We build loading equipment for glass processors and window factories, and sell it from a catalogue. Customers want a robot arm that takes panes from an upright rack, turns them and lays them on a cutting or washing line, so we need one complete with stand and gripper.

1. Volume: 120 a year. It sells in the middle of the market, so cost counts, but not ahead of reliability.
2. Payload: 180 kg at the tool face, gripper and glass together. The usual large pane is 2,500 × 1,300 × 6 mm.
3. Reach: at least 2,400 mm from the turning axis to the wrist's centre. Racks may stand anywhere around it, so it must turn a full circle.
4. Pace: half a turn, loaded and at full reach, in 3 s.
5. Repeatability: ±0.5 mm.
6. The pane must stay held when the power fails or someone presses the stop.
7. Other tools must fit: tool face to ISO 9409-1-125-6-M10.
8. It stands on a finished concrete floor, with M12 anchors and no foundation. Footprint within 2.2 × 1.8 m.
9. Total mass under 2,000 kg. It must lift by crane, or on forks 180 mm wide and 60 mm thick.
10. Supply: 400 V three-phase, 5 kW on average, and air at 6 bar. The control cabinet is bought separately and plugs in.
11. Surroundings: water spray and glass dust. Wrist to IP65, the rest to IP54.
12. Life: 5,000 running hours before a major exchange.

We assemble, weld, paint and test in house, and have lathes, machining centres and a press brake. Regular suppliers cover plastics moulding, forging, gear cutting, sheet metal, iron and light-alloy founding, extrusion, heat treatment, springs, electronics, rubber and plating.

The designer's answer:

## What the pane asks of the arm
A pane leaves the rack upright, turns in its own plane and ends up flat, anywhere round a circle. That takes three axes for place and three for attitude. A four-axis palletiser keeps its tool level and cannot tip the pane.

A lower arm of 1,150 mm, a forearm of 1,225 mm set 250 mm above the elbow, and a shoulder 325 mm ahead of the swivel give the reach. With the shoulder 76° forward it is 325 + 1,150 sin 76° + 1,250 = 2,690 mm.

The payload weighs 1,766 N. At full reach its lever is 2.59 m from the shoulder, so it asks 4,600 N·m there. With the arm's own weight I estimate 9,800 N·m at the shoulder and 4,100 N·m at the elbow.

## Taking weight off the shoulder
Unaided, the shoulder motor would need 9,800 / (290 × 0.8) = 42 N·m without end. The main motor I want to share among three axes gives 28.4. A counterweight worth 5,500 N·m, 0.7 m behind the axis, would weigh 800 kg and break the mass limit.

So three nested springs in a swinging can pull on a clevis 215 mm from the shoulder axis. At 25.5 kN they give 5,500 N·m, and none with the arm upright. That leaves the drive 4,300 N·m at full reach, or 19 N·m at the motor. The worst place is about 40° forward with the forearm level: 4,100 + 5,700 × sin 40° / sin 76° = 7,900 N·m, of which the springs take about 2,500. At a ratio of 231 the 5,400 left would need 29 N·m, just over the motor's rating; at 290 they need 23. The springs are shot-peened, and wound right, left, right. The price is stored energy: the can is closed in a press, and a jack screw through its cap holds the rod out while the clevis pin is fitted or drawn. With the pin drawn the springs still push on the cap with about 7.5 kN, and need 107 mm to run out. Two opposite screws of the eight are therefore studs 150 mm long, whose nuts are slackened last and leave 118 mm. The rod's eye must be unscrewed before that: left on, it stops at the bush after 25 mm, and the cap comes loose while the springs still hold about 5 kN. The studs are set in the can with permanent threadlocker, so they don't unscrew with their nuts.

## Six drives from two motor sizes
Bought cycloidal reducers carry each joint on their own preloaded bearings, which suits the repeatability and saves separate joint bearings, except on the far side of the bend axis. Axes 1 to 3 use the 28.4 N·m motor and the wrist axes one of 11.5 N·m. After losses, the drives hold:

- swivel 3,760 N·m, ratio 177
- shoulder 6,590 N·m, ratio 290
- elbow 4,840 N·m, ratio 213
- roll 1,020 N·m, ratio 126
- bend 1,110 N·m, ratio 137
- flange 730 N·m, ratio 98

A full load of thick glass has its centre about 260 mm ahead of the tool face, so bend and roll need 1,766 × 0.485 = 860 N·m. A load 150 mm off the flange axis needs 265 N·m there.

The swivel's peak is 9,400 N·m, capped at 7,600. The payload's inertia is 180 × 2.92² = 1,530 kg·m²; I allow 3,000 in all. It then reaches 90°/s in 0.6 s, and half a turn takes 180 / 90 + 0.6 = 2.6 s.

## Keeping the wrist light and dry
Three motors at the wrist would weigh 31 kg and add 31 × 9.81 × 1.25 = 380 N·m at the elbow, half of its margin, in the wettest place. They stand above the elbow instead and drive three concentric shafts of 45, 30 and 15 mm. Mitre and spur gears in the wrist lead to the bend and flange reducers. This costs many gears and shims, and couples the three axes, which the controller corrects.

## A full circle with a stop
A fixed stop would take its own width out of the circle. The turret's dog therefore pushes over a pivoting lever on the base. Pushed over, the lever lies between a urethane pad and a cast block, so its pivot takes no blow. This stop holds the drive's torque, not an impact at full speed; the controller's safe axis limit brakes first.

## Holding glass through a stop
Edge clamps would have to span the pane and would foul the rack and the table. Suction needs one face. Nine 180 mm cups on three crossbars cover 1,380 × 1,080 mm, inside the pane. At 0.6 bar a sealed diameter of 164 mm gives 1,270 N a cup.

With about 60 kg of gripper, 120 kg of glass remains possible. If one row is lost, six cups with an assumed wet friction of 0.3 hold 2,280 N, against 1,180 N at rest. At 125°/s and full reach the pane would pull about 1,940 N, and nine cups hold only 1.8 times that, where the trade asks twice. The swivel is therefore held to 90°/s, which brings it down to 1,420 N. The shoulder can add to that by moving at the same time, so the controller keeps the acceleration along the pane, gravity included, under 9 × 1,270 × 0.3 / (2 × 120) = 14 m/s²; the friction must be measured. The suction valve latches, so it stays open without power, and each row has its own check valve. Plungers with 15 mm of stroke let the cups meet a leaning pane.

## Standing on an ordinary floor
Bolted down directly, the base has its bolts 630 mm apart the narrow way. An overturning moment near 11.5 kN·m would pull 18 kN on one side, before the weight helps. Feet about 1,320 mm apart at the closest bring that to 9 kN. The stand is a welded box-section frame with four outriggers, each swung out and bolted.

I estimate foot loads from 9.5 kN down to a pull of 1.5 kN, so the anchors are needed. Four bolted brackets carry fork pockets with 220 × 90 mm openings and lifting eyes.

## Iron, alloy and plate at 120 a year
Sand castings suit this volume: patterns are affordable, and one casting gathers bearing seats, ribs and stops. Base, turret, lower arm and wrist are ductile iron. Elbow housing and forearm are A356 aluminium, treated to T6, because their weight hangs on the shoulder and elbow drives. Most drafted faces of the castings get 1.5°, and most machined faces 3 mm of stock.

The lower arm is a closed box whose near wall grows from 12 to 22 mm beside its windows, where the swivel twists it. Small brackets are laser-cut sheet; spur gears are hobbed and case-hardened, and the mitre gears are bought.

## Cables that turn with it
The harness rises through a steel sleeve in the swivel's axis. Half a turn over 520 mm of free length is about 345° a metre, so I keep every cable that twists to 5 mm, of a type that bears 400°. It then follows the lower arm in split clamps.

The gripper's two hoses and switch cable run outside the forearm, with a separate loop for each wrist axis. At the clamps they flex on a radius of about 15 mm, and are a wear part. That is three times the switch cable's diameter, where moving cable usually asks for seven to ten, so the clamps still need flared mouths.

## Building and servicing it
The stand is welded and painted first, and the cover of the base chamber is screwed under it. Swivel, base and turret go on as one unit, then lower arm, balancer, elbow and forearm. The shafts go in before the motor plate. The wrist housing is bolted on while its fork is empty, since the screws are reached between the cheeks. The harness is clamped to the connector plate on the bench and drawn up through the sleeve. The encoders' backup cell changes from outside.

## Check against the brief
1. **Volume and cost:** the processes suit 120 a year; not costed.
2. **Payload:** met by calculation at the shoulder, not yet shown at the elbow. About 40° forward the shoulder needs 5,400 N·m, or 5,900 with a full load of thick glass, and holds 6,590 without end. A ratio of 231 would hold only 5,250. The load needs 5,900 / (28.4 × 0.8) = 260, and 290 leaves a tenth for the estimate, but slows the shoulder to 115 × 231 / 290 = 92°/s. Its peak is limited to 13,100 N·m, to spare the buffers. With thick glass the elbow needs 4,100 + 1,766 × 0.26 = 4,560 N·m and holds 4,840, only 6% more. Its load must be worked out from weighed parts before release, and the ratio raised if it grows. The usual pane with the gripper, 110 kg, is well inside.
3. **Reach and turn:** met, 2,690 mm and ±180°.
4. **Pace:** met by calculation, 2.6 s. At the swivel motor's full 9,400 N·m the lower arm's window would see about ±140 MPa against an endurance of 170, a thin margin, and a broken arm would drop its load. Swivel torque is therefore capped at 7,600 N·m, which gives ±113 MPa, to be tested, and, at 90°/s, 180 / 90 + 0.6 = 2.6 s.
5. **Repeatability:** to be tested.
6. **Held pane:** met only at rest and while the air lasts, since suction stays on without power, and missed if a power cut stops the compressor. Each row needs a vacuum reservoir on the cups' side of its check valve, at some cost in payload; holding time after loss of air is to be tested and sets its size. The model doesn't have the reservoirs yet, and must have them before the first robot is delivered. A stop also drops the brakes, and the controller's 14 m/s² then no longer governs; the pane's slip under their torque has yet to be worked out.
7. **Tool face:** met, with six M10 on a 125 mm circle, an 80 H7 pilot and a 10 H7 dowel hole.
8. **Floor:** footprint met, 1.89 × 1.60 m over the foot pads, with two M12 anchors each. Their hold isn't shown: the 1.5 kN pull leaves out hard braking, which must be calculated before their depth is set.
9. **Mass and lifting:** met on an estimate of 1,680 kg with the gripper. Both forks and crane are provided for.
10. **Supply:** motors for 400 V, an air line for 6 bar and sockets for the cabinet are provided. The 5 kW average is to be tested. The shoulder alone, lifting a full load at top speed, draws up to 5,900 × 1.60 / 0.8 = 11.8 kW for a moment.
11. **Sealing:** wrist to be tested. IP54 isn't shown for motors, valves and junction box: the first two must be ordered to it, the box spray-tested. IP54 is missed in the base chamber, which is open above through the cable sleeve. It needs a boot there that lets the harness's plugs pass and bears about a quarter turn each way with the cables. Its shape and life have to be worked out before the first robot is delivered, and the model doesn't have it yet. Below, spray would come in through the stand's top plate, so a 4 mm cover closes that, with a porous plug to drain it. Cover and connector plate are bedded on sealing compound, and a bead of sealant round the base closes the 3 mm under its raw sole. The four locating holes in its foot open into that gap, so they are filled with sealant too.
12. **Life:** the reducers are rated for 6,000 hours at their mean load. The rest is to be tested, and the tool lines will need changing sooner.

The controller limits bend to ±90° with this gripper: its frame meets the forearm at about +110° and −125° of bend, or at +125° and −110° with the flange turned by 180°, inside the joint's ±130°. With the flange turned partway it is worse, as a crossbar's end lies √(655² + 600²) = 890 mm off the flange axis and 310 mm ahead of the bend axis. At 95° it can come within 310 × cos 5° − 890 × sin 5° = 230 mm of the forearm's axis, where the junction box's corner stands out 240 mm. This limit and the controller's others are in a parameter set that goes with each robot to its cabinet.

design.py (build123d, millimetres) builds the pieces and their assembly, and ends with product, the parts list, where each made piece names the folder of its shop programs. Its other words: bodies: what moves as one, the first standing still; joins: how the copies of a body hold; joints: a tree, each at 0 in the pose drawn; stops: copies that meet at the end of a range; loops: pins that close a linkage; couples: gears, screws, belts and cables; springs: their two ends; order: each copy with the way it comes from, and how far; show: about six seconds of the product at work; stands: false if it is held, hung or bolted down; mounted: what a wall, door or bench holds; yearly: how many are made in a year; spec: the ratings, loads, sizes and flows of such a product; drives: what moves each axis; tools: tool points with their payload; harnesses: wires and cables with their ends, holds and runs, cut to length. Part 1 of 6:

FILE: design.py
"""Six-axis glass handling robot for 180 kg, on an outrigger stand, with a nine-cup vacuum gripper."""

import functools
import math
from collections import namedtuple

from build123d import *


# ---------------------------------------------------------------- axes

STAND_HEIGHT = 225
SHOULDER_FORWARD, SHOULDER_HEIGHT = 325, 650
ARM_LENGTH = 1150
FOREARM_OFFSET, FOREARM_LENGTH = 250, 1225
FLANGE_DISTANCE = 225

# Angles count from the reference pose: arm toward the base's front (+y), lower arm upright, forearm level.
POSE = {"swivel": -98, "shoulder": -35.5, "elbow": 54.5, "roll": -8, "bend": -10, "flange": 8}
RANGE = {"swivel": (-180, 180), "shoulder": (-60, 76), "elbow": (-90, 86), "roll": (-360, 360), "bend": (-90, 90), "flange": (-360, 360)}  # bend could turn 130 either way, but not with this gripper
SPEED = {"swivel": 90, "shoulder": 92, "elbow": 125, "roll": 182, "bend": 175, "flange": 265}

BASE = Pos(0, 0, STAND_HEIGHT)
TURRET = BASE * Rot(0, 0, 90 + POSE["swivel"])
ARM = TURRET * Pos(SHOULDER_FORWARD, 0, SHOULDER_HEIGHT) * Rot(0, POSE["shoulder"], 0)
ELBOW = ARM * Pos(0, 0, ARM_LENGTH) * Rot(0, POSE["elbow"], 0)
WRIST = ELBOW * Pos(FOREARM_LENGTH, 0, FOREARM_OFFSET) * Rot(POSE["roll"], 0, 0)
TILT = WRIST * Rot(0, POSE["bend"], 0)
TOOL = TILT * Pos(FLANGE_DISTANCE, 0, 0) * Rot(POSE["flange"], 0, 0)

STOCK = 3  # machining allowance on castings
DRAFT = 1.5
PILOT_PLAY = 0.1
LIGHT_PRESS, PRESS, LARGE_PRESS, BEARING_GRIP = 0.02, 0.03, 0.04, 0.011
BOND_GAP = 0.03  # the roll wheel slides onto its key in the open gear case, and is set with retaining compound
LEAD_IN = 1

X, Y, Z = Vector(1, 0, 0), Vector(0, 1, 0), Vector(0, 0, 1)


# ---------------------------------------------------------------- sketches and features

def polar(radius, angle):
    return radius * math.cos(math.radians(angle)), radius * math.sin(math.radians(angle))


def circle_of(count, d, start=0.0):
    return [polar(d / 2, start + k * 360 / count) for k in range(count)]


def corners(u, v):
    return [(u, v), (-u, v), (-u, -v), (u, -v)]


def face(at, up, across=None):
    """The plane through at that looks along up."""
    return Plane(at, x_dir=across or (Y if abs(Vector(up).X) > 0.9 else X), z_dir=up)


def turn(on, angle):
    return Plane(on.location * Rot(0, 0, angle))


def shift(on, u=0.0, v=0.0, w=0.0):
    return Plane(on.location * Pos(u, v, w))


def flip(on):
    return Plane(on.location * Rot(180, 0, 0))


def section_plane(axis, at):
    """Sketches across x are drawn in (y, z), across y in (x, z), across z in (x, y)."""
    return {"x": Plane.YZ.offset(at), "y": Plane.XZ.offset(-at), "z": Plane.XY.offset(at)}[axis]


def outline(points, radius=0.0):
    """A polygon through (u, v) or (u, v, corner radius)."""
    if sum(a[0] * b[1] - b[0] * a[1] for a, b in zip(points, points[1:] + points[:1])) < 0:
        points = points[::-1]
    ends = []
    for before, here, after in zip(points[-1:] + points[:-1], points, points[1:] + points[:1]):
        corner, r = Vector(here[:2]), here[2] if len(here) > 2 else radius
        back, ahead = (Vector(before[:2]) - corner).normalized(), (Vector(after[:2]) - corner).normalized()
        half = math.radians(back.get_angle(ahead)) / 2
        leg = r / math.tan(half)
        ends.append((corner + back * leg, corner + (back + ahead).normalized() * (r / math.sin(half) - r) if r else None, corner + ahead * leg))
    edges = []
    for (start, middle, end), following in zip(ends, ends[1:] + ends[:1]):
        if middle is not None:
            edges.append(Edge.make_three_point_arc(start, middle, end))
        if (following[0] - end).length > 1e-6:
            edges.append(Edge.make_line(end, following[0]))
    return Face(Wire(edges))


def rectangle(u0, u1, v0, v1, radius=0.0):
    return outline([(u0, v0), (u1, v0), (u1, v1), (u0, v1)], radius)


def disc(d, centre=(0, 0)):
    return Face(Wire.make_circle(d / 2, Plane((*centre, 0))))


def hexagon(flats):
    return outline(circle_of(6, flats / math.cos(math.pi / 6)))


def pierced(sketch, *openings):
    return Face(sketch.outer_wire(), [opening.outer_wire() for opening in openings])


def slab(axis, sketch, start, end, edge=0.0, mode=Mode.ADD):
    """Extrudes a sketch along x, y or z, and rounds the edges of both ends."""
    on = section_plane(axis, start)
    solid = Solid.extrude(on * sketch, {"x": X, "y": Y, "z": Z}[axis] * (end - start))
    if edge:
        solid = solid.fillet(edge, [e for f in solid.faces().filter_by(on) for e in f.edges()])
    add(solid, mode=mode)


def barrel(axis, centre, d, start, end, edge=0.0, mode=Mode.ADD):
    slab(axis, disc(d, centre), start, end, edge, mode)


def block(x0, x1, y0, y1, z0, z1, edge=0.0, mode=Mode.ADD):
    solid = Solid.make_box(x1 - x0, y1 - y0, z1 - z0, Plane((x0, y0, z0)))
    add(solid.fillet(edge, solid.edges()) if edge else solid, mode=mode)


def drafted(axis, sketch, start, end, mode=Mode.ADD):
    """Extrudes a sketch with the pattern's draft."""
    solid = Solid.extrude_taper(sketch, Z * abs(end - start), DRAFT)
    add(section_plane(axis, start) * (solid if (end > start) != (axis == "y") else solid.mirror(Plane.XY)), mode=mode)


def lathed(points, on=Plane.XY):
    """The solid of revolution through (diameter, height) or (diameter, height, corner radius)."""
    profile = outline([(p[0] / 2, *p[1:]) for p in points])
    return Solid.revolve(Plane(on.origin, on.x_dir, -on.y_dir) * profile, 360, Axis(on.origin, on.z_dir))


def revolved(points, on=Plane.XY, mode=Mode.ADD):
    add(lathed(points, on), mode=mode)


# ---------------------------------------------------------------- holes, seats and turned profiles

PITCH = {3: 0.5, 4: 0.7, 5: 0.8, 6: 1, 8: 1.25, 10: 1.5, 12: 1.75, 16: 2, 20: 2.5, 24: 3}
CLEARANCE = {3: 3.4, 4: 4.5, 5: 5.5, 6: 6.6, 8: 9, 10: 11, 12: 13.5, 16: 17.5, 20: 22}

Drilling = namedtuple("Drilling", "on d depth tap tap_depth pitch ream", defaults=(0, 0, 0, 0))
Seat = namedtuple("Seat", "on d deep open cored fit lead", defaults=(0, False, False, True))  # a round cut: its floor, and the diameter that is open already; a fit has a lead-in
Pocket = namedtuple("Pocket", "on d flat deep")  # round, with a flat on its -x side
Facing = namedtuple("Facing", "on u0 u1 v0 v1")
Bolts = namedtuple("Bolts", "m length grip spots kind", defaults=("ISO4762",))  # on a joint face, with the heads grip above it
Profile = namedtuple("Profile", "outside inside", defaults=((),))  # (diameter, z), both from the low end up
Keyway = namedtuple("Keyway", "d z length")
Coil = namedtuple("Coil", "wire outer coils free fitted")
# DIN 6885: width, depth in shaft and hub; tubes and the inner shaft take the small key
KEYS = {15: (4, 2.5, 1.8), 17: (5, 3, 2.3), 20: (6, 3.5, 2.8), 22: (6, 3.5, 2.8), 28: (8, 4, 3.3), 30: (4, 2.5, 1.8), 35: (10, 5, 3.3), 45: (4, 2.5, 1.8)}
CENTRE = [(0, 0)]


def drilled(on, spots, d, depth):
    return [Drilling(shift(on, *spot), d, depth) for spot in spots]


def reamed(on, spots, d, depth):
    return [Drilling(shift(on, *spot), round(d - 0.25, 1 if d < 13 else 2), depth, ream=d) for spot in spots]


def tapped(on, spots, m, depth, pitch=None):
    pitch = pitch or PITCH[m]
    return [Drilling(shift(on, *spot), m - pitch, depth + 2 * pitch, m, depth, pitch) for spot in spots]


def grease_ways(ports, depth):
    return [Drilling(port, 9, depth, 10, 11, 1) for port in ports]


def on_rim(d, angle, z):
    """The plane that looks outward from a cylinder about z."""
    return face((*polar(d / 2, angle), z), (*polar(1, angle), 0), Z)


def zero_hole(on, depth=8):
    """Each axis has two of these, which line up at its zero for a mastering pin or gauge"""
    return reamed(on, CENTRE, 6, depth)


def clearance_for(bolts, on, beyond=1.0):
    return drilled(shift(on, w=bolts.grip), bolts.spots, CLEARANCE[bolts.m], bolts.grip + beyond)


def threads_for(bolts, on, through=0.0):
    return tapped(on, bolts.spots, bolts.m, math.ceil((through or bolts.length - bolts.grip) + 2 * PITCH[bolts.m]))


def seen_from(on, holes):
    return [hole._replace(on=Plane(on.location.inverse() * hole.on.location)) for hole in holes]


def drill(holes):
    cutters = []
    for hole in holes:
        d = hole.ream or hole.d
        thread = [(d, -hole.tap_depth), (hole.tap, -hole.tap_depth)] if hole.tap else []
        cutters.append(lathed([(0, -hole.depth - 0.3 * hole.d), (d, -hole.depth), *thread, (hole.tap or d, 0.2), (0, 0.2)], hole.on))
    add(cutters, mode=Mode.SUBTRACT)


def pad(on, sketch):
    """Machining stock on a cast face."""
    add(Solid.extrude(on * sketch, on.z_dir * STOCK))


def coned_pad(on, d, inner, rim=1.8, slope=4):
    """Machining stock with draft, on a ring that stands across the parting."""
    revolved([(inner, 0), (d, 0), (d, rim), (inner, rim + (d - inner) / 2 * math.tan(math.radians(slope)))], on)


def flatted(d, flat, radius):
    with BuildSketch() as sketch:
        Circle(d / 2)
        add(rectangle(-d, -flat, -d, d), mode=Mode.SUBTRACT)
        fillet(sketch.vertices().filter_by_position(Axis.X, -flat - 1, 1 - flat), radius)
    return sketch.face()


def core_out(seats):
    for seat in seats:
        if isinstance(seat, Seat) and seat.cored:
            add(Solid.make_cylinder(seat.d / 2 - STOCK, seat.deep, shift(seat.on, w=STOCK)), mode=Mode.SUBTRACT)
        elif isinstance(seat, Pocket):
            add(Solid.extrude(shift(seat.on, w=STOCK) * flatted(seat.d - 2 * STOCK, seat.flat - STOCK, 10), seat.on.z_dir * (seat.deep + 1)), mode=Mode.SUBTRACT)


def machine(cuts):
    for cut in cuts:
        if isinstance(cut, Pocket):
            add(Solid.extrude(cut.on * flatted(cut.d, cut.flat, 10), cut.on.z_dir * (cut.deep + 0.5)), mode=Mode.SUBTRACT)
        elif isinstance(cut, Seat) and cut.fit and cut.lead:
            revolved([(0, 0), (cut.d, 0), (cut.d, cut.deep - LEAD_IN), (cut.d + 2 * LEAD_IN + 1, cut.deep + 0.5), (0, cut.deep + 0.5)], cut.on, Mode.SUBTRACT)
        elif isinstance(cut, Seat):
            add(Solid.make_cylinder(cut.d / 2, cut.deep + 0.5, cut.on), mode=Mode.SUBTRACT)
        else:
            add(Solid.extrude(cut.on * rectangle(*cut[1:]), cut.on.z_dir * (STOCK + 0.5)), mode=Mode.SUBTRACT)


def stepped(start, *steps, bore=False, lead=0.5):
    """Steps of (diameter, end) from start, with a lead-in chamfer on every outer corner."""
    way, points, z = -1 if bore else 1, [], start
    for k, (d, end) in enumerate(steps):
        before = k == 0 or way * (d - steps[k - 1][0]) > 3 * lead
        after = k == len(steps) - 1 or way * (d - steps[k + 1][0]) > 3 * lead
        points += [(d - 2 * way * lead, z), (d, z + lead)] if before and lead else [(d, z)]
        points += [(d, end - lead), (d - 2 * way * lead, end)] if after and lead else [(d, end)]
        z = end
    return points


def turned(profile):
    inside = profile.inside or [(0, profile.outside[0][1]), (0, profile.outside[-1][1])]
    revolved([*profile.outside, *reversed(inside)])


def key_solid(seat, high):
    width, depth, _ = KEYS[seat.d]
    return Solid.extrude(section_plane("x", seat.d / 2 - depth) * rectangle(-width / 2, width / 2, seat.z - seat.length / 2, seat.z + seat.length / 2, width / 2), X * high)


def shaft_keyways(seats):
    add([key_solid(seat, 10) for seat in seats], mode=Mode.SUBTRACT)


def fitted_key(seat):
    add(key_solid(seat, sum(KEYS[seat.d][1:]) - 0.3))


def hub_keyway(d, z0, z1):
    width, _, depth = KEYS[d]
    block(0, d / 2 + depth, -width / 2 - 0.01, width / 2 + 0.01, z0, z1, mode=Mode.SUBTRACT)


Fold = namedtuple("Fold", "start end angle")  # the flange lies to the right of start -> end
Sheet = namedtuple("Sheet", "flat thickness folds", defaults=((),))
K_FACTOR = 0.38


def bend_allowance(thickness, angle=90):
    """The inside radius is one thickness."""
    return math.radians(abs(angle)) * thickness * (1 + K_FACTOR)


def setback(thickness):
    """From the outer face of a square flange to the middle of its bend in the flat."""
    return 2 * thickness - bend_allowance(thickness) / 2


def folded(sheet):
    t = sheet.thickness
    part = Solid.extrude(sheet.flat, Z * t)
    for fold in sheet.folds:
        along = (Vector(fold.end) - Vector(fold.start)).normalized()
        out, width = along.cross(Z), bend_allowance(t, fold.angle)
        root = Vector(fold.start) - out * (width / 2)
        axis = Axis(root + Z * (2 * t if fold.angle > 0 else -t), -along if fold.angle > 0 else along)
        cut = Plane(root, along, -out) * rectangle(0, math.dist(fold.start, fold.end), -t, 0)
        flange = part.split(Plane(root + out * width, z_dir=out)).translate(-out * width).rotate(axis, abs(fold.angle))
        part = part.split(Plane(root, z_dir=-out)).fuse(Solid.revolve(cut, abs(fold.angle), axis), flange)
    add(part)


# ---------------------------------------------------------------- gear teeth

Gear = namedtuple("Gear", "module teeth z0 z1")
BACKLASH = 0.12


def tip_d(gear):
    return gear.module * (gear.teeth + 2)


def half_gap(module, teeth, r):
    """Half the angle between two 20 degree involute teeth at radius r."""
    pitch_r = module * teeth / 2
    pressure = math.radians(20)
    here = math.acos(min(pitch_r * math.cos(pressure) / r, 1))
    return math.degrees((math.pi * module / 2 + BACKLASH) / (2 * pitch_r) - math.tan(pressure) + pressure + math.tan(here) - here)


def spur_teeth(gear):
    """Cuts the gaps; one lies on +x."""
    pitch_r = gear.module * gear.teeth / 2
    root, tip = pitch_r - 1.25 * gear.module, pitch_r + 1.2 * gear.module
    low = max(root, pitch_r * math.cos(math.radians(20)))
    left, right = ([polar(r, side * half_gap(gear.module, gear.teeth, r)) for r in (root, low, (low + tip) / 2, tip)] for side in (1, -1))
    edges = [Edge.make_three_point_arc(*left[1:]), Edge.make_line(left[3], right[3]), Edge.make_three_point_arc(*right[1:]), Edge.make_line(left[0], right[0])]
    if low > root:
        edges += [Edge.make_line(*left[:2]), Edge.make_line(*right[:2])]
    gap = Solid.extrude(Plane.XY.offset(gear.z0) * Face(Wire(edges)), Z * (gear.z1 - gear.z0))
    with PolarLocations(0, gear.teeth):
        add(gap, mode=Mode.SUBTRACT)


Mitre = namedtuple("Mitre", "module teeth width bore hub nose back press")  # back: from the cone's apex to the face that bears on the shim


def mitre_gear(mitre, holes=()):
    """A straight mitre gear with its cone's apex at the origin and its hub toward +z."""
    module, teeth, width, bore, hub, nose, back, press = mitre
    cone, root_half = module * teeth / math.sqrt(2), math.sqrt(0.5)
    toe = 1 - width / cone

    def spot(rise, side=0.0, scale=1.0):
        return Vector((cone + rise) * root_half, side, (cone - rise) * root_half) * scale

    rim = [spot(-1.4 * module, scale=toe), spot(module, scale=toe), spot(module), spot(-1.6 * module)]
    flank = [(rise, (cone + rise) * math.radians(half_gap(module, teeth / root_half, cone + rise)) + 0.04) for rise in (-1.25 * module, -0.4 * module, 0.3 * module, 1.1 * module)]
    gap = Solid.make_loft([Wire.make_polygon([spot(rise, side * half, scale) for side in (1, -1) for rise, half in flank[::side]]) for scale in (toe - 0.05, 1.05)], ruled=True)
    with BuildPart() as gear:
        revolved([(bore - press, rim[0].Z), *[(2 * p.X, p.Z) for p in rim], (hub, rim[-1].Z), (hub, back - 1), (nose, back - 1), (nose, back), (bore + 1, back), (bore - press, back - 0.5)])
        with PolarLocations(0, teeth, 180 / teeth):
            add(gap, mode=Mode.SUBTRACT)
        hub_keyway(bore, 0, back)
        if holes:
            drill(holes)
    return gear.part


def meshed(driver, driver_teeth, on, teeth):
    """The plane on, turned until its gear meshes with the driver's."""
    apart = on.origin - driver.origin
    toward, back = (apart, -apart) if abs(on.z_dir.dot(driver.z_dir)) > 0.5 else (on.z_dir, driver.z_dir)
    first, second = (math.degrees(math.atan2(way.dot(plane.y_dir), way.dot(plane.x_dir))) for plane, way in ((driver, toward), (on, back)))
    return turn(on, second + (first * driver_teeth - 180) / teeth)


# ---------------------------------------------------------------- parts list

BLUE, YELLOW, ORANGE, AMBER, GREY, BLACK = "#1a6cc4 paint", "#f7b527 paint", "#e9762a paint", "#f59e16 paint", "#cbc5c8 paint", "#17181a paint"
IRON, ALLOY = "ductile iron", "aluminium A356"  # the iron is of the 600 MPa grade; the foundry treats the alloy to T6 before machining
PLATE, STRONG_PLATE, GEAR_STEEL, TOUGH_STEEL = "mild steel S235", "structural steel S355", "case-hardening steel 16MnCr5", "alloy steel 42CrMo4"
PIECES, PLACES, STANDARD, BODIES, JOINS = {}, {}, {}, {"base": []}, []


def listed(name, entry, places):
    PIECES[name], PLACES[name] = entry, []
    for body, spots in places.items():
        for spot in spots if isinstance(spots, list) else [spots]:
            PLACES[name].append(spot)
            BODIES.setdefault(body, []).append(f"{name}-{len(PLACES[name])}")


def made(name, material, finish, places, **words):
    listed(name, {"folder": name.lower().replace(" ", "_").replace("-", "_"), "material": material, "finish": finish, **words}, places)


def bought(name, what, places, shape=None, **words):
    listed(name, {"bought": what, **words}, places)
    STANDARD[name] = shape


def every(*names):
    """Copies by name; a piece's name stands for all of its copies."""
    return [copy for name in names for copy in ([f"{name}-{k + 1}" for k in range(len(PLACES[name]))] if name in PLACES else [name])]


def join(kind, name, *hosts):
    """Joins the copies of a piece to their hosts, shared out in order."""
    guests, hosts = every(name), every(*hosts)
    JOINS.extend([guest, hosts[k * len(hosts) // len(guests)], kind] for k, guest in enumerate(guests))


def female(holes):
    return [{"male": False, "d": h.tap, "pitch": h.pitch, "from": list(h.on.origin), "to": list(h.on.origin - h.on.z_dir * h.tap_depth)} for h in holes if h.tap]


def male(d, z0, z1, pitch=None):
    return {"male": True, "d": d, "pitch": pitch or PITCH[d], "from": [0, 0, z0], "to": [0, 0, z1]}


def spread(places, spots, height=0.0):
    return {body: [frame * Pos(*spot, height) for frame in (frames if isinstance(frames, list) else [frames]) for spot in spots] for body, frames in places.items()}


# ---------------------------------------------------------------- standard parts: cap screws are class 12.9, hexagon bolts 10.9; screws, nuts and threaded ends are set with threadlocker

CAP_HEAD = {3: (5.5, 2.5), 4: (7, 3), 5: (8.5, 4), 6: (10, 5), 8: (13, 6), 10: (16, 8), 12: (18, 10), 16: (24, 14), 20: (30, 17)}
BUTTON_HEAD = {4: (7.6, 2.2, 2.5), 6: (10.5, 3.3, 4)}
HEX_HEAD = {16: (24, 10)}
NUT_FLATS = {6: 10, 8: 13, 16: 24, 20: 30, 24: 36, 40: 46, 50: 56}
BEARINGS = {"6902": (15, 28, 7), "6003": (17, 35, 10), "6004": (20, 42, 12), "6304": (20, 52, 15), "6805": (25, 37, 7), "6305": (25, 62, 17), "6206": (30, 62, 16),
            "6909": (45, 68, 12), "6911": (55, 80, 13), "6918": (90, 125, 18), "6824": (120, 150, 16)}
BEARING_GRAMS = {"6304": 145, "6305": 230, "6206": 200, "6909": 125, "6911": 185, "6918": 570, "6824": 540}


@functools.cache
def make_screw(kind, m, length):
    shank = [(0, -length), (m - 1, -length), (m, 0.5 - length), (m, 0)]
    with BuildPart() as screw:
        if kind == "ISO4017":
            revolved([*shank, (0, 0)])
            slab("z", hexagon(HEX_HEAD[m][0]), 0, HEX_HEAD[m][1])
        elif kind == "ISO7380":
            d, high, key = BUTTON_HEAD[m]
            revolved([*shank, (d, 0), (d, 0.15 * high), (0.88 * d, 0.4 * high), (0.46 * d, high), (0, high)])
            slab("z", hexagon(key), 0.4 * high, high, mode=Mode.SUBTRACT)
        else:
            d, key = CAP_HEAD[m]
            revolved([*shank, (d, 0), (d, 0.9 * m), (0.88 * d, m), (0, m)])
            slab("z", hexagon(key), 0.45 * m, m, mode=Mode.SUBTRACT)
    return screw.part


def make_set_screw(m, length):
    with BuildPart() as screw:
        turned(Profile([(0.8 * m, -length), (m, 0.1 * m - length), (m, 0)]))
        slab("z", hexagon(m / 2), -m / 2, 0, mode=Mode.SUBTRACT)
    return screw.part


def make_nut(m, high):
    with BuildPart() as nut:
        slab("z", pierced(hexagon(NUT_FLATS[m]), disc(m)), 0, high)
    return nut.part


def make_ring(bore, d, length):
    with BuildPart() as ring:
        slab("z", pierced(disc(d), disc(bore)), 0, length)
    return ring.part


def make_race(bore, d, width):
    with BuildPart() as race:
        turned(Profile(stepped(0, (d, width)), stepped(0, (bore, width), bore=True)))
    return race.part


def make_dowel(d, length):
    with BuildPart() as dowel:
        turned(Profile(stepped(0, (d, length), lead=d / 10)))
    return dowel.part


def make_diamond_pin(d, length):
    """The upper half bears on two lands only, toward +y and -y, each an eighth of the diameter wide."""
    with BuildPart() as pin:
        add(make_dowel(d, length))
        slab("z", pierced(disc(2 * d), outline([(0.4 * d, 0), (0, 0.59 * d), (-0.4 * d, 0), (0, -0.59 * d)])), length / 2, length, mode=Mode.SUBTRACT)
    return pin.part


def make_key(width, length):
    with BuildPart() as key:
        slab("x", rectangle(-width / 2, width / 2, -length / 2, length / 2, width / 2), 0, width)
    return key.part


def make_o_ring(bore, cord):
    with BuildPart() as ring:
        Torus((bore + cord) / 2, cord / 2)
    return ring.part


def make_lip_seal(bore, d, width):
    with BuildPart() as seal:
        revolved([(bore + 2, 0), (d - 1, 0), (d, 1), (d, width), (d - 3, width), (d - 3, 2), (bore + 5, 2), (bore + 4, width - 1), (bore, width - 1), (bore, width - 2.5)])
    return seal.part


def make_slim_seal(bore, d, width):
    """Its lip is drawn free, an eighth of the section into the shaft."""
    with BuildPart() as seal:
        revolved([(bore + 0.5, 0), (d, 0), (d, width), (bore + 0.5, width), (bore - (d - bore) / 8, width / 2)])
    return seal.part


def make_flush_plug():
    with BuildPart() as plug:
        turned(Profile(stepped(-8, (10, 0))))
        slab("z", hexagon(5), -4, 0, mode=Mode.SUBTRACT)
    return plug.part


def make_grease_nipple():
    with BuildPart() as nipple:
        turned(Profile([(10, -5.5), (10, 0), (8, 3), (4.5, 6), (6.5, 8, 1), (4.5, 10.5)]))
        slab("z", hexagon(11), 0, 3.5)
    return nipple.part


def screws(name, bolts, places):
    bought(name, f"{bolts.kind} M{bolts.m}x{bolts.length}", spread(places, bolts.spots, bolts.grip), lambda: make_screw(bolts.kind, bolts.m, bolts.length),
           finish="blackened steel" if bolts.kind == "ISO4762" else "zinc steel")


SetScrew = namedtuple("SetScrew", "m length bore hub z")  # through a gear's hub, opposite its key


def set_screw_hole(screw):
    return tapped(face((-screw.hub / 2, 0, screw.z), -X), CENTRE, screw.m, (screw.hub - screw.bore) / 2 + 3)


def set_screws(name, screw, places):
    head = face((-screw.bore / 2 - screw.length, 0, screw.z), -X).location
    bought(name, f"ISO4026 M{screw.m}x{screw.length}", {body: place * head for body, place in places.items()}, lambda: make_set_screw(screw.m, screw.length))


def dowels(name, d, length, places, *hosts):
    bought(name, f"ISO2338 {d}x{length}", spread(places, CENTRE, -length / 2), lambda: make_dowel(d, length))
    join("press", name, *hosts)


def ball_bearings(name, number, seats, sliding=False):
    """seats: (place, shaft's body, shaft, housing's body, housing). The rings go on warm or under a flat drift; an outer ring under a standing load may slide in its seat."""
    bore, d, width = BEARINGS[number]
    race = bore + 0.32 * (d - bore)
    what = f"deep groove ball bearing {number} {bore}x{d}x{width}" if number in BEARING_GRAMS else f"BEARING {number}"
    for ring, column, sizes, share in (("inner", 1, (bore - BEARING_GRIP, race), 0.4), ("outer", 3, (race + 0.1, d - 0.02 if sliding else d + BEARING_GRIP), 0.6)):
        words = {"material": "bearing steel 100Cr6", "grams": round(share * BEARING_GRAMS[number])} if number in BEARING_GRAMS else {}
        places = {}
        for seat in seats:
            places.setdefault(seat[column], []).append(seat[0])
        bought(f"{name} {ring}", what, places, functools.partial(make_race, *sizes, width), **words)
        if ring == "inner" or not sliding:
            join("press", f"{name} {ring}", *[seat[column + 1] for seat in seats])


def needle_bearings(name, number, bore, d, width, grams, places, *hosts):
    bought(name, f"needle roller bearing {number} {bore}x{d}x{width}", places, lambda: make_race(bore + 0.03, d + PRESS, width), material="bearing steel 100Cr6", grams=grams)
    join("press", name, *hosts)


def lip_seal(name, bore, d, width, places, host):
    bought(name, f"rotary shaft seal {bore}x{d}x{width} NBR", places, lambda: make_lip_seal(bore, d, width), material="rubber NBR", finish="black rubber", grams=round(d * width / 16))
    join("press", name, host)


def slim_seal(name, what, bore, d, width, places, host):
    bought(name, f"{what} {bore}x{d}x{width} NBR", places, lambda: make_slim_seal(bore, d, width), material="rubber NBR", finish="black rubber", grams=round(d * width / 50))
    join("press", name, host)


def keys(name, seats):
    """seats: (shaft's body, shaft, its place, keyway)."""
    width, length = KEYS[seats[0][3].d][0], seats[0][3].length
    places = {}
    for body, _, place, way in seats:
        places.setdefault(body, []).append(place * Pos(way.d / 2 - KEYS[way.d][1], 0, way.z))
    bought(name, f"parallel key DIN 6885 A {width}x{width}x{length}", places, lambda: make_key(width, length), material="steel C45", grams=round(width ** 2 * length * 0.0072, 1))
    join("press", name, *[seat[1] for seat in seats])


# Split cable clamps, drawn shut on their bundle; the bore runs along x.
Clamp = namedtuple("Clamp", "bore height pitch")
TRUNK_CLAMP, ARM_CLAMP, BRANCH_CLAMP, HOSE_CLAMP = Clamp(31, 22, 20), Clamp(25, 28, 23), Clamp(15, 16, 17), Clamp(13, 16, 16)


def clamp_bolts(clamp):
    return Bolts(6, 5 * math.ceil((2 * clamp.height + 2) / 5), 2 * clamp.height - 6, [(0, clamp.pitch), (0, -clamp.pitch)])


def make_clamp(clamp):
    bolts = clamp_bolts(clamp)
    with BuildPart() as body:
        slab("x", rectangle(-clamp.pitch - 9, clamp.pitch + 9, 0, 2 * clamp.height, 3), -15, 15)
        revolved([(0, -15), *stepped(-15, (clamp.bore, 15), bore=True, lead=2), (0, 15)], face((0, 0, clamp.height), X), Mode.SUBTRACT)
        machine([Seat(shift(Plane.XY, *spot, bolts.grip), 11, 6) for spot in bolts.spots])
        drill(clearance_for(bolts, Plane.XY))
    return body.part


def clamps(name, clamp, places):
    bought(name, f"split cable clamp DIN 3015, bore {clamp.bore}", places, lambda: make_clamp(clamp), material="PP", finish="black plastic", grams=2 * clamp.bore)
    screws(f"{name} screw", clamp_bolts(clamp), places)


# ---------------------------------------------------------------- servo motors: flange face at z = 0, shaft toward +z; bedded on sealing compound

Motor = namedtuple("Motor", "name square flange pilot shoulder shaft reach key stator length encoder bolts grams rated peak")
# All are wound for 1.35 N m/A and 82 V per 1000 rpm, so their 362 V at the axes' top speed stays under the supply. The rated torque is what they hold without end.
MAIN_MOTOR = Motor("AC servo motor 6.5 kW at 3000 rpm, 400 V 21 A, 4500 rpm at most, 180 flange, with 24 V brake and absolute encoder", 180, 18, 114.3, 8, 35, 79, 60, 112, 158, (166, 22),
                   Bolts(12, 40, 18, circle_of(4, 200, 45)), (12500, 6000, 4000, 500), 28.4, 71)
WRIST_MOTOR = Motor("AC servo motor 2.7 kW at 3000 rpm, 400 V 8.5 A, 4500 rpm at most, 130 flange, with 24 V brake and absolute encoder", 130, 12, 110, 6, 22, 58, 40, 105, 150, (70, 28),
                    Bolts(8, 25, 14, circle_of(4, 145, 45)), (5600, 2500, 2000, 300), 11.5, 28.7)
# The swivel turns the greatest inertia, and has the same motor with a longer, heavier rotor.
LONG_MOTOR = MAIN_MOTOR._replace(name=f"high-inertia {MAIN_MOTOR.name}", stator=146, length=192, grams=(14500, 7000, 4000, 500))
MOTORS = {"Swivel": LONG_MOTOR, "Shoulder": MAIN_MOTOR, "Elbow": MAIN_MOTOR, "Roll": WRIST_MOTOR, "Bend": WRIST_MOTOR, "Flange": WRIST_MOTOR}
MAIN_BODY_D, FINS, FIN_HEIGHT = 170, 32, 4


def sockets(motor):
    """Power and encoder sockets: mouth, the way out, diameter."""
    if motor is WRIST_MOTOR:
        return ((50, 0, -166), -Z, 19), ((0, 0, -190), -Z, 19)
    return ((100, 30, 24 - motor.length), Y, 40), ((-66, 58, -9 - motor.length), Y, 19)


def octagon(square, corner):
    a, b = square / 2, square / 2 - corner
    return outline([(a, b), (b, a), (-b, a), (-a, b), (-a, -b), (-b, -a), (b, -a), (a, -b)], corner / 4)


def rotor_steps(motor, play=0.0):
    """Encoder disc, brake disc, rear journal, magnet stack and front journal."""
    journal, end = motor.shaft + 5 + play / 10, -motor.length - motor.encoder[1] / 2
    return stepped(end - play, (0.3 * motor.square + 2 * play, end + 2 + play), (12 + 2 * play, -motor.length + 15 - play), (0.6 * motor.square + 2 * play, -motor.length + 23 + play),
                   (journal, -motor.stator + 12 - play), (0.5 * motor.square + 2 * play, -motor.flange - 10 + play), (journal, motor.shoulder), lead=0)


def rotor_room(motor):
    steps = rotor_steps(motor, 0.6)
    revolved([(0, steps[0][1]), *steps, (0, motor.shoulder)], mode=Mode.SUBTRACT)


def motor_socket(motor, which):
    mouth, out, d = sockets(motor)[which]
    add(Solid.make_cylinder(d / 2, 20, face(mouth, -out)))
    if out == Y:  # an angled socket on its boss
        add(Solid.make_cylinder(d / 2 + 2, 0.6 * d + 14, face(Vector(mouth) - Y * 8, -Y)))
        block(*sorted((mouth[0], 0.6 * mouth[0])), mouth[1] - 0.6 * d - 20, mouth[1] - 10, mouth[2] - d / 2, mouth[2] + d / 2, 3)


def make_stator(motor):
    with BuildPart() as stator:
        slab("z", octagon(motor.square, motor.square / 16), -motor.bolts.grip, 0)
        if motor is not WRIST_MOTOR:
            slab("z", octagon(motor.square - 4, 0.29 * motor.square), -motor.flange - 14, -motor.flange)
            barrel("z", (0, 0), MAIN_BODY_D - 2 * FIN_HEIGHT, -motor.stator, -motor.flange)
            with PolarLocations(0, FINS, 180 / FINS):
                add(Solid.extrude(Plane.XY.offset(-motor.stator) * rectangle(MAIN_BODY_D / 2 - 8, MAIN_BODY_D / 2, -4, 4, 1.5), Z * (motor.stator - motor.flange - 1)))
        else:
            slab("z", octagon(motor.square - 4, 0.29 * motor.square), -motor.stator, -motor.bolts.grip)
        turned(Profile([(motor.pilot, 0), (motor.pilot, 3.5), (motor.pilot - 1, 4)]))
        rotor_room(motor)
        drill(clearance_for(motor.bolts, flip(Plane.XY)))
    return stator.part


def make_brake(motor):
    with BuildPart() as brake:
        if motor is not WRIST_MOTOR:
            barrel("z", (0, 0), MAIN_BODY_D, -motor.length, -motor.stator, 1.5)
        else:
            slab("z", octagon(motor.square - 2, 0.29 * motor.square + 1), -motor.length, -motor.stator)
            fillet(brake.edges().group_by(Axis.Z)[0], 4)
        motor_socket(motor, 0)
        rotor_room(motor)
    return brake.part


def make_encoder(motor):
    d, length = motor.encoder
    top = -motor.length - length
    with BuildPart() as encoder:
        if motor is not WRIST_MOTOR:  # a low domed cover, with four sunk screws and a plug over the shaft's end
            revolved([(0, -motor.length), (d, -motor.length), (d - 4, top + 4, 14), (96, top, 60), (44, top), (42, top + 2), (34, top + 2), (33, top - 2, 1), (0, top - 2)])
            for spot in circle_of(4, d - 26, 20):
                barrel("z", spot, 15, top, top + 11, mode=Mode.SUBTRACT)
                slab("z", pierced(disc(10, spot), Pos(*spot) * hexagon(5)), top + 5, top + 11)
        else:
            revolved([(0, -motor.length), (d, -motor.length), (d - 3, top, 6), (0, top)])
        motor_socket(motor, 1)
        block(-d, d, -d, d, -motor.length, 0, mode=Mode.SUBTRACT)
        rotor_room(motor)
    return encoder.part


def shaft_end(motor):
    return tapped(Plane.XY.offset(motor.reach), CENTRE, *{35: (12, 25), 22: (5, 12)}[motor.shaft])


def make_rotor(motor):
    with BuildPart() as rotor:
        turned(Profile([*rotor_steps(motor), (motor.shaft, motor.shoulder), (motor.shaft, motor.reach - 1), (motor.shaft - 2, motor.reach)]))
        fitted_key(Keyway(motor.shaft, motor.shoulder + 2 + motor.key / 2, motor.key))
        drill(shaft_end(motor))
    return rotor.part


def servo(axis, motor, body, place, rotor_place=None):
    parts = (("stator", make_stator, {body: place}, BLACK), ("rotor", make_rotor, {f"{axis.lower()} rotor": rotor_place or place}, "steel"),
             ("brake", make_brake, {body: place}, BLACK), ("encoder", make_encoder, {body: place}, "black plastic"))
    for (part, shape, places, finish), grams in zip(parts, motor.grams):
        bought(f"{axis} {part}", motor.name, places, functools.partial(shape, motor), finish=finish, material="steel", grams=grams)
    PIECES[f"{axis} rotor"]["threads"] = female(shaft_end(motor))


# ---------------------------------------------------------------- cycloidal reducers, bought with cases to the robot maker's drawing: the case's seat at z = 0, output toward +z

# A unit's first torque is its mean load over 6,000 hours; it bears 2.5 times that at each start and stop, and 5 times in an emergency stop.
Reducer = namedtuple("Reducer", "name ratio flange body pilot back hub length bore spigot case_bolts hub_bolts grams dowel dowel_spots ports zero flat proud", defaults=((), (), 0, 6))
MAIN_HUB_BOLTS = Bolts(16, 55, 30, circle_of(12, 170, 15))
DOWEL_SPOT, ELBOW_ZERO = [(108, 0)], 190
FLANGE_HUB_SPOTS, ROLL_ZERO = circle_of(12, 102, 15), 30
ROLL_HUB_SPOTS = [polar(61, side + 17 * k) for side in (90, 270) for k in range(-2, 3)]  # above and below the neck, where a driver passes between the cheeks
SWIVEL_REDUCER = Reducer("hollow cycloidal reducer, 3,800 N m, with main bearings and seal", 36, 510, 440, 430, 8, 340, 110, 136, 190,
                         Bolts(12, 45, 25, circle_of(16, 478)), Bolts(16, 55, 30, circle_of(12, 260, 15)), (46000, 46000, 5000), 12, DOWEL_SPOT, [on_rim(440, 191.25, 85)])
SHOULDER_REDUCER = Reducer("cycloidal reducer, 7,000 N m, with main bearings and seal", 290, 392, 344, 336, 12, 290, 115, 62, 100,
                           Bolts(12, 45, 24, circle_of(24, 368, 7.5)), MAIN_HUB_BOLTS, (34000, 54000, 1900), 12, DOWEL_SPOT, [on_rim(344, 90, 80)])
ELBOW_REDUCER = Reducer("cycloidal reducer, 4,900 N m, with main bearings and seal", 213, 404, 310, 296, 24, 250, 78, 62, 100,
                        Bolts(10, 40, 20, circle_of(16, 380, 11.25)), MAIN_HUB_BOLTS, (22000, 28000, 1900), 12, DOWEL_SPOT, [on_rim(310, 0, 48)],
                        drilled(Plane.XY.offset(20), [(0, ELBOW_ZERO)], 7, 21))
ROLL_REDUCER = Reducer("hollow cycloidal reducer, 1,100 N m, with main bearings and seal", 121, 198, 164, 156, 8, 140, 120, 54, 90,
                       Bolts(8, 100, 84, circle_of(12, 181, 15)), Bolts(10, 35, 18, ROLL_HUB_SPOTS), (7500, 7500, 900), 10, [(61, 0)],
                       [on_rim(198, 90, 20), on_rim(198, 270, 64)], zero_hole(on_rim(164, ROLL_ZERO, 107)))
BEND_REDUCER = Reducer("cycloidal reducer, flat, 1,130 N m mean, 2,830 N m at start and stop, with main bearings and seal", 31, 189, 158, 154, 34, 126, 22, 35, 50,
                       Bolts(8, 25, 13, [polar(87, a) for a in range(-143, 144, 22)]), Bolts(8, 60, 48, [polar(46, a) for a in range(40, 321, 20)]), (3500, 5000, 400), 8, [(-33, 0)], flat=81, proud=0)
FLANGE_REDUCER = Reducer("cycloidal reducer, 730 N m mean, 1,825 N m at start and stop, with main bearings and seal", 31, 159, 134, 130, 14, 118, 64, 30, 79.98,
                         Bolts(6, 55, 43, circle_of(12, 146, 15)), Bolts(8, 20, 7.5, FLANGE_HUB_SPOTS[1:]), (3000, 5700, 700), 8, FLANGE_HUB_SPOTS[:1],
                         [on_rim(159, 270, 22)], zero_hole(on_rim(159, 90, 32)))
INPUT_BOLT = Bolts(12, 50, 28, CENTRE)  # draws the keyed input gear onto the end of the motor's shaft
O_RING_CORD, DECK_O_RING = 2, 195


def o_ring_groove(bore, z):
    slab("z", pierced(disc(bore + 4.8), disc(bore - 0.8)), z, z + 0.8 * O_RING_CORD, mode=Mode.SUBTRACT)


def case_ports(unit):
    """Grease is pumped in at one port of each gear room, and the old leaves by another."""
    return [hole for port in unit.ports for hole in grease_ways([port], math.hypot(port.origin.X, port.origin.Y) - unit.hub / 2 - 4)]


def make_case(unit):
    thick, top = unit.case_bolts.grip, unit.length - unit.proud
    with BuildPart() as case:
        turned(Profile(stepped(-unit.back, (unit.pilot, 0), (unit.flange, thick), (unit.body, top), lead=1),
                       stepped(-unit.back, (unit.hub + 0.1, 11.95 - unit.back), (unit.hub + 10.1, top - 11.95), (unit.hub + 0.1, top), bore=True, lead=0)))
        if unit.flat:
            block(-unit.flange, -unit.flat, -unit.flange, unit.flange, -1, top + 1, mode=Mode.SUBTRACT)
        o_ring_groove(unit.pilot + 2, 0)
        drill([*clearance_for(unit.case_bolts, Plane.XY), *case_ports(unit), *unit.zero])
    return case.part


def carrier_holes(unit):
    output = Plane.XY.offset(unit.length)
    return threads_for(unit.hub_bolts, output) + reamed(output, unit.dowel_spots, unit.dowel, 15)


def make_carrier(unit):
    hollow = "hollow" in unit.name or unit is FLANGE_REDUCER
    with BuildPart() as carrier:
        turned(Profile(stepped(2 - unit.back, (unit.hub, 12 - unit.back), (unit.hub + 10, unit.length - 18), (unit.hub, unit.length), (unit.spigot, unit.length + 5))))
        barrel("z", (0, 0), unit.bore + 0.1, -unit.back, unit.length + 5 if hollow else unit.length - 10, mode=Mode.SUBTRACT)
        if unit.bore != SHOULDER_REDUCER.bore:
            barrel("z", (0, 0), unit.bore + 8.1, 19.9, 30.1, mode=Mode.SUBTRACT)
        if unit is SWIVEL_REDUCER:
            o_ring_groove(DECK_O_RING, unit.length - 0.8 * O_RING_CORD)
        drill(carrier_holes(unit))
    return carrier.part


def make_input_gear():
    with BuildPart() as gear:
        turned(Profile(stepped(MAIN_MOTOR.shoulder + 1, (52, 85), (SHOULDER_REDUCER.bore - 0.5, 125), lead=1),
                       stepped(MAIN_MOTOR.shoulder + 1, (MAIN_MOTOR.shaft, MAIN_MOTOR.reach), (CLEARANCE[12], MAIN_MOTOR.reach + INPUT_BOLT.grip), (20, 125), bore=True)))
        hub_keyway(MAIN_MOTOR.shaft, 0, MAIN_MOTOR.reach)
    return gear.part


def reducer(axis, unit, case, carrier, shaft, input_shape, carrier_shape=None, taken=()):
    """taken: the holes in the case's flange whose screws belong to another piece."""
    words = {} if carrier_shape else {"threads": female(carrier_holes(unit))}
    name = f"{unit.name}, ratio {unit.ratio}"
    bought(f"{axis} reducer case", name, case, lambda: make_case(unit), material="steel", finish=BLUE, grams=unit.grams[0], threads=female(case_ports(unit)))
    bought(f"{axis} reducer carrier", name, carrier, carrier_shape or (lambda: make_carrier(unit)), material="steel", finish=BLUE, grams=unit.grams[1], **words)
    bought(f"{axis} reducer input", name, shaft, input_shape, material="steel", finish="steel", grams=unit.grams[2])
    bought(f"{axis} O-ring", f"ORING {unit.pilot + 2}x{O_RING_CORD}", spread(case, CENTRE, 0.4 * O_RING_CORD), lambda: make_o_ring(unit.pilot + 2, O_RING_CORD))
    screws(f"{axis} case screw", unit.case_bolts._replace(spots=[spot for spot in unit.case_bolts.spots if spot not in taken]), case)


def diamond_pin(axis, unit, length, body):
    """The carrier's spigot centres what it drives. This pin only clocks it, and is relieved toward the spigot, so the two never bind"""
    (x, y), carrier = unit.dowel_spots[0], f"{axis} reducer carrier"
    place = PLACES[carrier][0] * Pos(x, y, unit.length - length / 2) * Rot(0, 0, math.degrees(math.atan2(y, x)))
    bought(f"{axis} dowel", f"diamond locating pin {unit.dowel} m6 x {length}, hardened", {body: place}, lambda: make_diamond_pin(unit.dowel, length),
           material="steel", finish="steel", grams=round(0.005 * unit.dowel ** 2 * length))
    join("press", f"{axis} dowel", carrier)


def ports_of(axis, unit, sunk=0.0):
    return [PLACES[f"{axis} reducer case"][0] * shift(port, w=-sunk).location for port in unit.ports]


# ---------------------------------------------------------------- outer shapes of the links

FOOT_X, FOOT_Y, FOOT_HEIGHT, SOLE_RELIEF = 375, 395, 45, 3  # the raw sole stands clear of the stand between the four feet
DRUM_TOP, TUNNEL_TOP = 150, 205
TOWER_HALF, TOWER_FRONT, TOWER_BACK, TOWER_TOP = 126, -500, -388, 315
FOOT_QUARTER = [(305, 130, 80), (FOOT_X, 225, 30), (FOOT_X, FOOT_Y, 30), (275, FOOT_Y, 25), (175, 305, 80)]
FOOT_OUTLINE = [(sx * x, sy * y, r) for sx, sy in corners(1, 1) for x, y, r in FOOT_QUARTER[::sx * sy]]
# The swivel's dog pushes a lever over, so that it reaches 180 degrees both ways; a spring brings the lever back to the middle, where the dog meets its flank.
# Pushed over, it lies between the dog's pad and a cast block, and passes the drive's 26 kN straight across. At speed the controller's safe axis limit brakes first.
LEVER_Y, LEVER_HALF, LEVER_LENGTH, LEVER_SWING, LEVER_BLOCK_Y = -478, 16, 106, 38, -428
SPRING_WELL, SPRING_WELL_DEEP = [(-24, 17), (24, 17), (24, 36), (10, 84), (-10, 84), (-24, 36)], 14  # under the lever, from its pivot


def lever_flank(side, along):
    """A point on the lever's flank at full swing toward +x; side 1 faces the block, -1 the dog."""
    (ax, ay), (bx, by) = polar(along, 90 - LEVER_SWING), polar(side * LEVER_HALF, -LEVER_SWING)
    return ax + bx, LEVER_Y + ay + by


@functools.cache
def base_skin():
    lean = (TOWER_TOP - SOLE_RELIEF) * math.tan(math.radians(DRAFT))
    with BuildPart() as base:
        drafted("z", outline(FOOT_OUTLINE), SOLE_RELIEF, FOOT_HEIGHT)
        fillet(base.edges().group_by(Axis.Z)[-1], 5)
        revolved([(0, 20), (570, 20), (570, FOOT_HEIGHT - 2), (524, FOOT_HEIGHT + 2, 16), (490, DRUM_TOP - 6, 20), (372, DRUM_TOP - 6), (364, DRUM_TOP), (0, DRUM_TOP)])
        drafted("z", rectangle(3 - TOWER_HALF, TOWER_HALF - 3, -300, -150, 10), SOLE_RELIEF, DRUM_TOP - 12)
        drafted("z", rectangle(-TOWER_HALF, TOWER_HALF, TOWER_BACK - 30, -232, 14), SOLE_RELIEF, TUNNEL_TOP)
        drafted("z", rectangle(-TOWER_HALF - lean, TOWER_HALF + lean, TOWER_FRONT - 30, TOWER_BACK + lean, 18), SOLE_RELIEF, TOWER_TOP)
        for side in (-1, 1):  # blocks that take the stop lever's blow
            corner_points = [(34, -482), (115, -482), (115, LEVER_BLOCK_Y), lever_flank(1, 76), lever_flank(1, 35)]
            drafted("z", outline([(side * x, y) for x, y in corner_points], 4), TOWER_TOP - 1, TOWER_TOP + 30)
        drafted("z", Pos(0, LEVER_Y) * outline(SPRING_WELL, 5), TOWER_TOP, TOWER_TOP - SPRING_WELL_DEEP, Mode.SUBTRACT)
        block(-200, 200, TOWER_FRONT - 50, TOWER_FRONT, -10, 400, mode=Mode.SUBTRACT)
    return base.part


SKIRT_BOTTOM, TABLE_BOTTOM, TABLE_TOP, DOME_TOP, TABLE_D = 260, 290, 315, 340, 740
SHOULDER = (SHOULDER_FORWARD, SHOULDER_HEIGHT)
RING_BACK, WALL_BACK, FAN_FRONT, FRAME_FRONT, GUARD_FRONT = -35, -45, -80, -100, -125
SWIVEL_CENTRES, SWIVEL_MOTOR_ANGLE, PEDESTAL_TOP, PEDESTAL_BACK = 195, -78.75, 420, 83
SWIVEL_MOTOR = polar(SWIVEL_CENTRES, SWIVEL_MOTOR_ANGLE)
TRUNNION, BALANCER_Y, EAR_GAP, EAR_THICK = (-333, 620), 185, 160, 36
GUARD_BOSSES = [polar(151, a) for a in (-28, 65, 115)]
ACCESSORY_PADS = (-160, -100)
FRAME_BOSSES = (-110, -65, -20)
DOG_LOW, DOG_TOP, DOG_PAD, DOG_OVERRUN, DOG_BOSS = 319, 353, (46, 30, 12), 4, (318, 0)  # the pad's length, height and thickness


def dog_flank(along, side=1):
    """A point on the seat of the dog's pad, in the turret's (x, y)."""
    (x, y), (dx, dy) = lever_flank(-1, along), polar(DOG_PAD[2], 180 - LEVER_SWING)
    return -y - dy, side * (x + dx - DOG_OVERRUN)


# The shoulder's buffers stand in the fan's end holes, each with a cast lug behind it; the lug is drawn in (radius, way beyond the buffer)
FAN_RADIUS, FAN_ANGLES = 250, range(-75, 91, 15)
BUFFER_LUG = [(222, 23), (277, 23), (268, 62), (222, 85)]
CABLE_WINDOW, REDUCER_ROOM = (168, 420), 468

def shoulder_webs():
    """A deep web each side of the cable window props the wall on the table; both sweep out round the reducer"""
    with BuildPart() as webs:
        slab("x", outline([(WALL_BACK - 10, 310), (105, 310), (105, 338, 6), (0, 424), (0, 480), (WALL_BACK - 10, 490)]), 226, 290, 8)
        slab("x", outline([(WALL_BACK - 10, 330), (200, 330), (200, 346, 6), (80, 440, 150), (-4, 650), (WALL_BACK - 10, 650)]), 84, 114, 5)
        revolved([(0, RING_BACK - 0.5), (REDUCER_ROOM - 40, RING_BACK - 0.5, 30), (REDUCER_ROOM, -10, 40), (REDUCER_ROOM + 20, 150), (0, 150)],
                 face((SHOULDER_FORWARD, 0, SHOULDER_HEIGHT), Y), Mode.SUBTRACT)
    return webs.part


@functools.cache
def turret_skin():
    axis = face((SHOULDER_FORWARD, 0, SHOULDER_HEIGHT), Y, -Z)
    ear = [(-340, 688), (-145, 688), (-145, 352), (-215, 352), (-245, 455, 80), (-320, 528, 80), (-378, 572)]
    with BuildPart() as turret:
        # side wall with its fan for the stops, and the rib that frames the swivel motor
        barrel("y", SHOULDER, 560, FAN_FRONT, WALL_BACK, 6)
        slab("y", outline([(0, 300), (700, 300), (700, 700), (600, 650), (535, 532, 6), (470, 575), (0, 575)]), -100, 0, mode=Mode.SUBTRACT)
        slab("y", outline([(-172, 308), (290, 308), (290, 431, 30), (440, 488, 10), (470, 560), (200, 860), (92, 796), (25, 708, 130), (-172, 700, 50)]), FAN_FRONT + 2, WALL_BACK)
        slab("y", outline([(-177, 300, 10), (296, 300, 10), (296, 520, 10), (190, 716, 10), (-177, 706, 60)]), FRAME_FRONT, WALL_BACK - 5, 8)
        revolved([(0, RING_BACK), (404, RING_BACK), (404, -92, 8), (0, -92)], axis)
        slab("y", outline([(-140, 300), (236, 300), (236, 540), (190, 672), (-140, 662, 35)], 20), -140, -65, 10, Mode.SUBTRACT)
        # guard ring round the shoulder motor
        revolved([(0, -60), (334, -60), (326, GUARD_FRONT, 8), (0, GUARD_FRONT)], axis)
        revolved([(0, FAN_FRONT), (264, FAN_FRONT), (271, FAN_FRONT - 4), (280, GUARD_FRONT - 5), (0, GUARD_FRONT - 5)], axis, Mode.SUBTRACT)
        for x, z in GUARD_BOSSES:
            barrel("y", (SHOULDER_FORWARD + x, SHOULDER_HEIGHT + z), 32, GUARD_FRONT - 3, -85)
        slab("y", rectangle(340, 396, 900, 966, 8), FAN_FRONT + 7, WALL_BACK - 7)  # lifting lug
        for x in ACCESSORY_PADS:
            slab("y", rectangle(x - 14, x + 14, 560, 644, 10), FRAME_FRONT - 4, -60)
        for x in FRAME_BOSSES:
            barrel("y", (x, 694), 24, FRAME_FRONT - 4, -60)
        for angle, side in ((FAN_ANGLES[0], -1), (FAN_ANGLES[-1], 1)):
            slab("y", Pos(*SHOULDER) * Rot(0, 0, 90 - angle) * outline([(r, -side * t) for r, t in BUFFER_LUG], 5), FAN_FRONT + 4, -2)
        # table, gear dome and motor pedestal
        revolved([(0, SKIRT_BOTTOM), (516, SKIRT_BOTTOM), (519, TABLE_BOTTOM - 6), (532, TABLE_BOTTOM), (TABLE_D - 4, TABLE_BOTTOM), (TABLE_D, TABLE_BOTTOM + 2), (TABLE_D, 303), (TABLE_D - 4, 305),
                  (696, 305), (690, TABLE_TOP - 2), (686, TABLE_TOP), (516, TABLE_TOP), (509, TABLE_TOP + 3), (504, DOME_TOP, 8), (0, DOME_TOP)])
        slab("z", rectangle(SWIVEL_MOTOR[0] - 92, SWIVEL_MOTOR[0] + 92, SWIVEL_MOTOR[1] - 92, SWIVEL_MOTOR[1] + PEDESTAL_BACK, 22), TABLE_TOP - 5, PEDESTAL_TOP)
        slab("z", outline([(235, -240), (275, -240), (335, -140), (295, -140)], 6), 300, TABLE_TOP + 10)  # pad for a zone switch
        # the swivel's dog is part of the table
        root = [(262, -16), (362, -40), (362, 40), (262, 16)]
        slab("z", outline(root, 4), 300, DOG_LOW + 2)
        slab("z", outline([*root[:2], dog_flank(106, -1), dog_flank(54, -1), dog_flank(54), dog_flank(106), *root[2:]], 4), DOG_LOW, DOG_TOP)
        barrel("z", DOG_BOSS, 36, DOG_TOP - 2, DOG_TOP + 30)
        # cradle and ears of the balancer
        block(-186, -148, WALL_BACK - 10, 285, 305, 366, 8)
        slab("x", outline([(WALL_BACK - 10, 354), (BALANCER_Y + EAR_GAP + 10, 354), (BALANCER_Y + EAR_GAP + 10, 560), (BALANCER_Y + EAR_GAP + 2, 560),
                           (BALANCER_Y + EAR_GAP + 2, 402, 150), (BALANCER_Y - EAR_GAP - 2, 402, 150), (BALANCER_Y - EAR_GAP - 2, 680), (WALL_BACK - 10, 680)]), -180, -152)
        # a knee under the far ear takes the springs' pull
        slab("x", outline([(60, 305), (290, 305), (325, 348), (BALANCER_Y + EAR_GAP + 30, 354), (BALANCER_Y + EAR_GAP + 30, 556), (BALANCER_Y + EAR_GAP + 4, 556),
                           (BALANCER_Y + EAR_GAP + 4, 400, 152), (60, 400, 20)]), -178, -112)
        add(shoulder_webs())
        slab("y", outline([(234, 305), (298, 305), (298, 416, 50), (425, 478), (400, 510), (300, 492), (234, 520)], 7), GUARD_FRONT + 3, RING_BACK - 1, 6)  # post and knee under the shoulder
        slab("y", outline([(276, 404), (320, 404), (420, 462), (372, 484), (325, 474), (276, 482)], 12), -94, -72, 8, Mode.SUBTRACT)  # the knee is cored from below
        for near in (BALANCER_Y - EAR_GAP - EAR_THICK, BALANCER_Y + EAR_GAP):
            slab("y", outline(ear, 10), near + 3, near + EAR_THICK - 3, 6)
            barrel("y", TRUNNION, 146, near, near + EAR_THICK)
    return turret.part


ARM_NEAR, ARM_NEAR_TOP, ARM_PARTING, ARM_FAR = 100, 155, 190, 252
SHOULDER_HUB_Y, ELBOW_HUB_Y, HUB_COVER_Y = 80, 150, 255
ARM_OUTLINE = [(-170, -170, 165), (170, -170, 165), (160, 330, 900), (80, 900, 400), (150, 1100, 200), (150, ARM_LENGTH + 150, 146), (-148, ARM_LENGTH + 150, 146),
               (-168, 860, 900), (-122, 230, 400), (-170, 50, 200)]
CLEVIS_RADIUS, CLEVIS_HALF, CLEVIS_GAP = 215, 45, 22
CLEVIS = polar(CLEVIS_RADIUS, math.degrees(math.atan2(TRUNNION[1] - SHOULDER_HEIGHT, TRUNNION[0] - SHOULDER_FORWARD)))  # no torque with the arm upright


def arm_relief(near, top):
    """The near face steps back under the elbow housing."""
    return outline([(0, 800), (near - 15, 830), (top, 935, 60), (top, 1400), (0, 1400)])


HORN_CROWN_Y, HORN_FOOT_Y, HORN_SLOPE = 20, WALL_BACK + 8, 16
HORN_ROOT = [(98, 400), (162, 280), (80, 205), (-78, 250), (-40, 390)]
HORN_FOOT = [(-38, 213), (33, 213), (33, 290), (-12, 290), (-38, 262)]


def horn(wall=0):
    """A hollow five-sided boss; its crown passes over the heads of the buffers' screws."""
    root = Face(outline(HORN_ROOT).outer_wire().offset_2d(-wall, Kind.INTERSECTION)) if wall else outline(HORN_ROOT)
    boss = Solid.extrude_taper(root, Z * (ARM_NEAR + 14 - HORN_CROWN_Y - wall), HORN_SLOPE)
    return section_plane("y", ARM_NEAR + 14) * boss.fillet(20 - wall, boss.edges() - boss.edges().group_by(Axis.Z)[0])


# The elbow's stop lies behind its disc: a padded dog on the reducer's flange meets a horn on the lower arm, just past each end of the range
ELBOW_DOG_ANGLE, ELBOW_DOG_HALF, ELBOW_OVERRUN = 3.5 * 22.5, 52, 1  # degrees; the dog's middle screw is the fourth above the forearm's direction
ELBOW_STOP_RADIUS, ELBOW_PAD, ELBOW_HORN_Y = 180, (40, 40, 12), 106
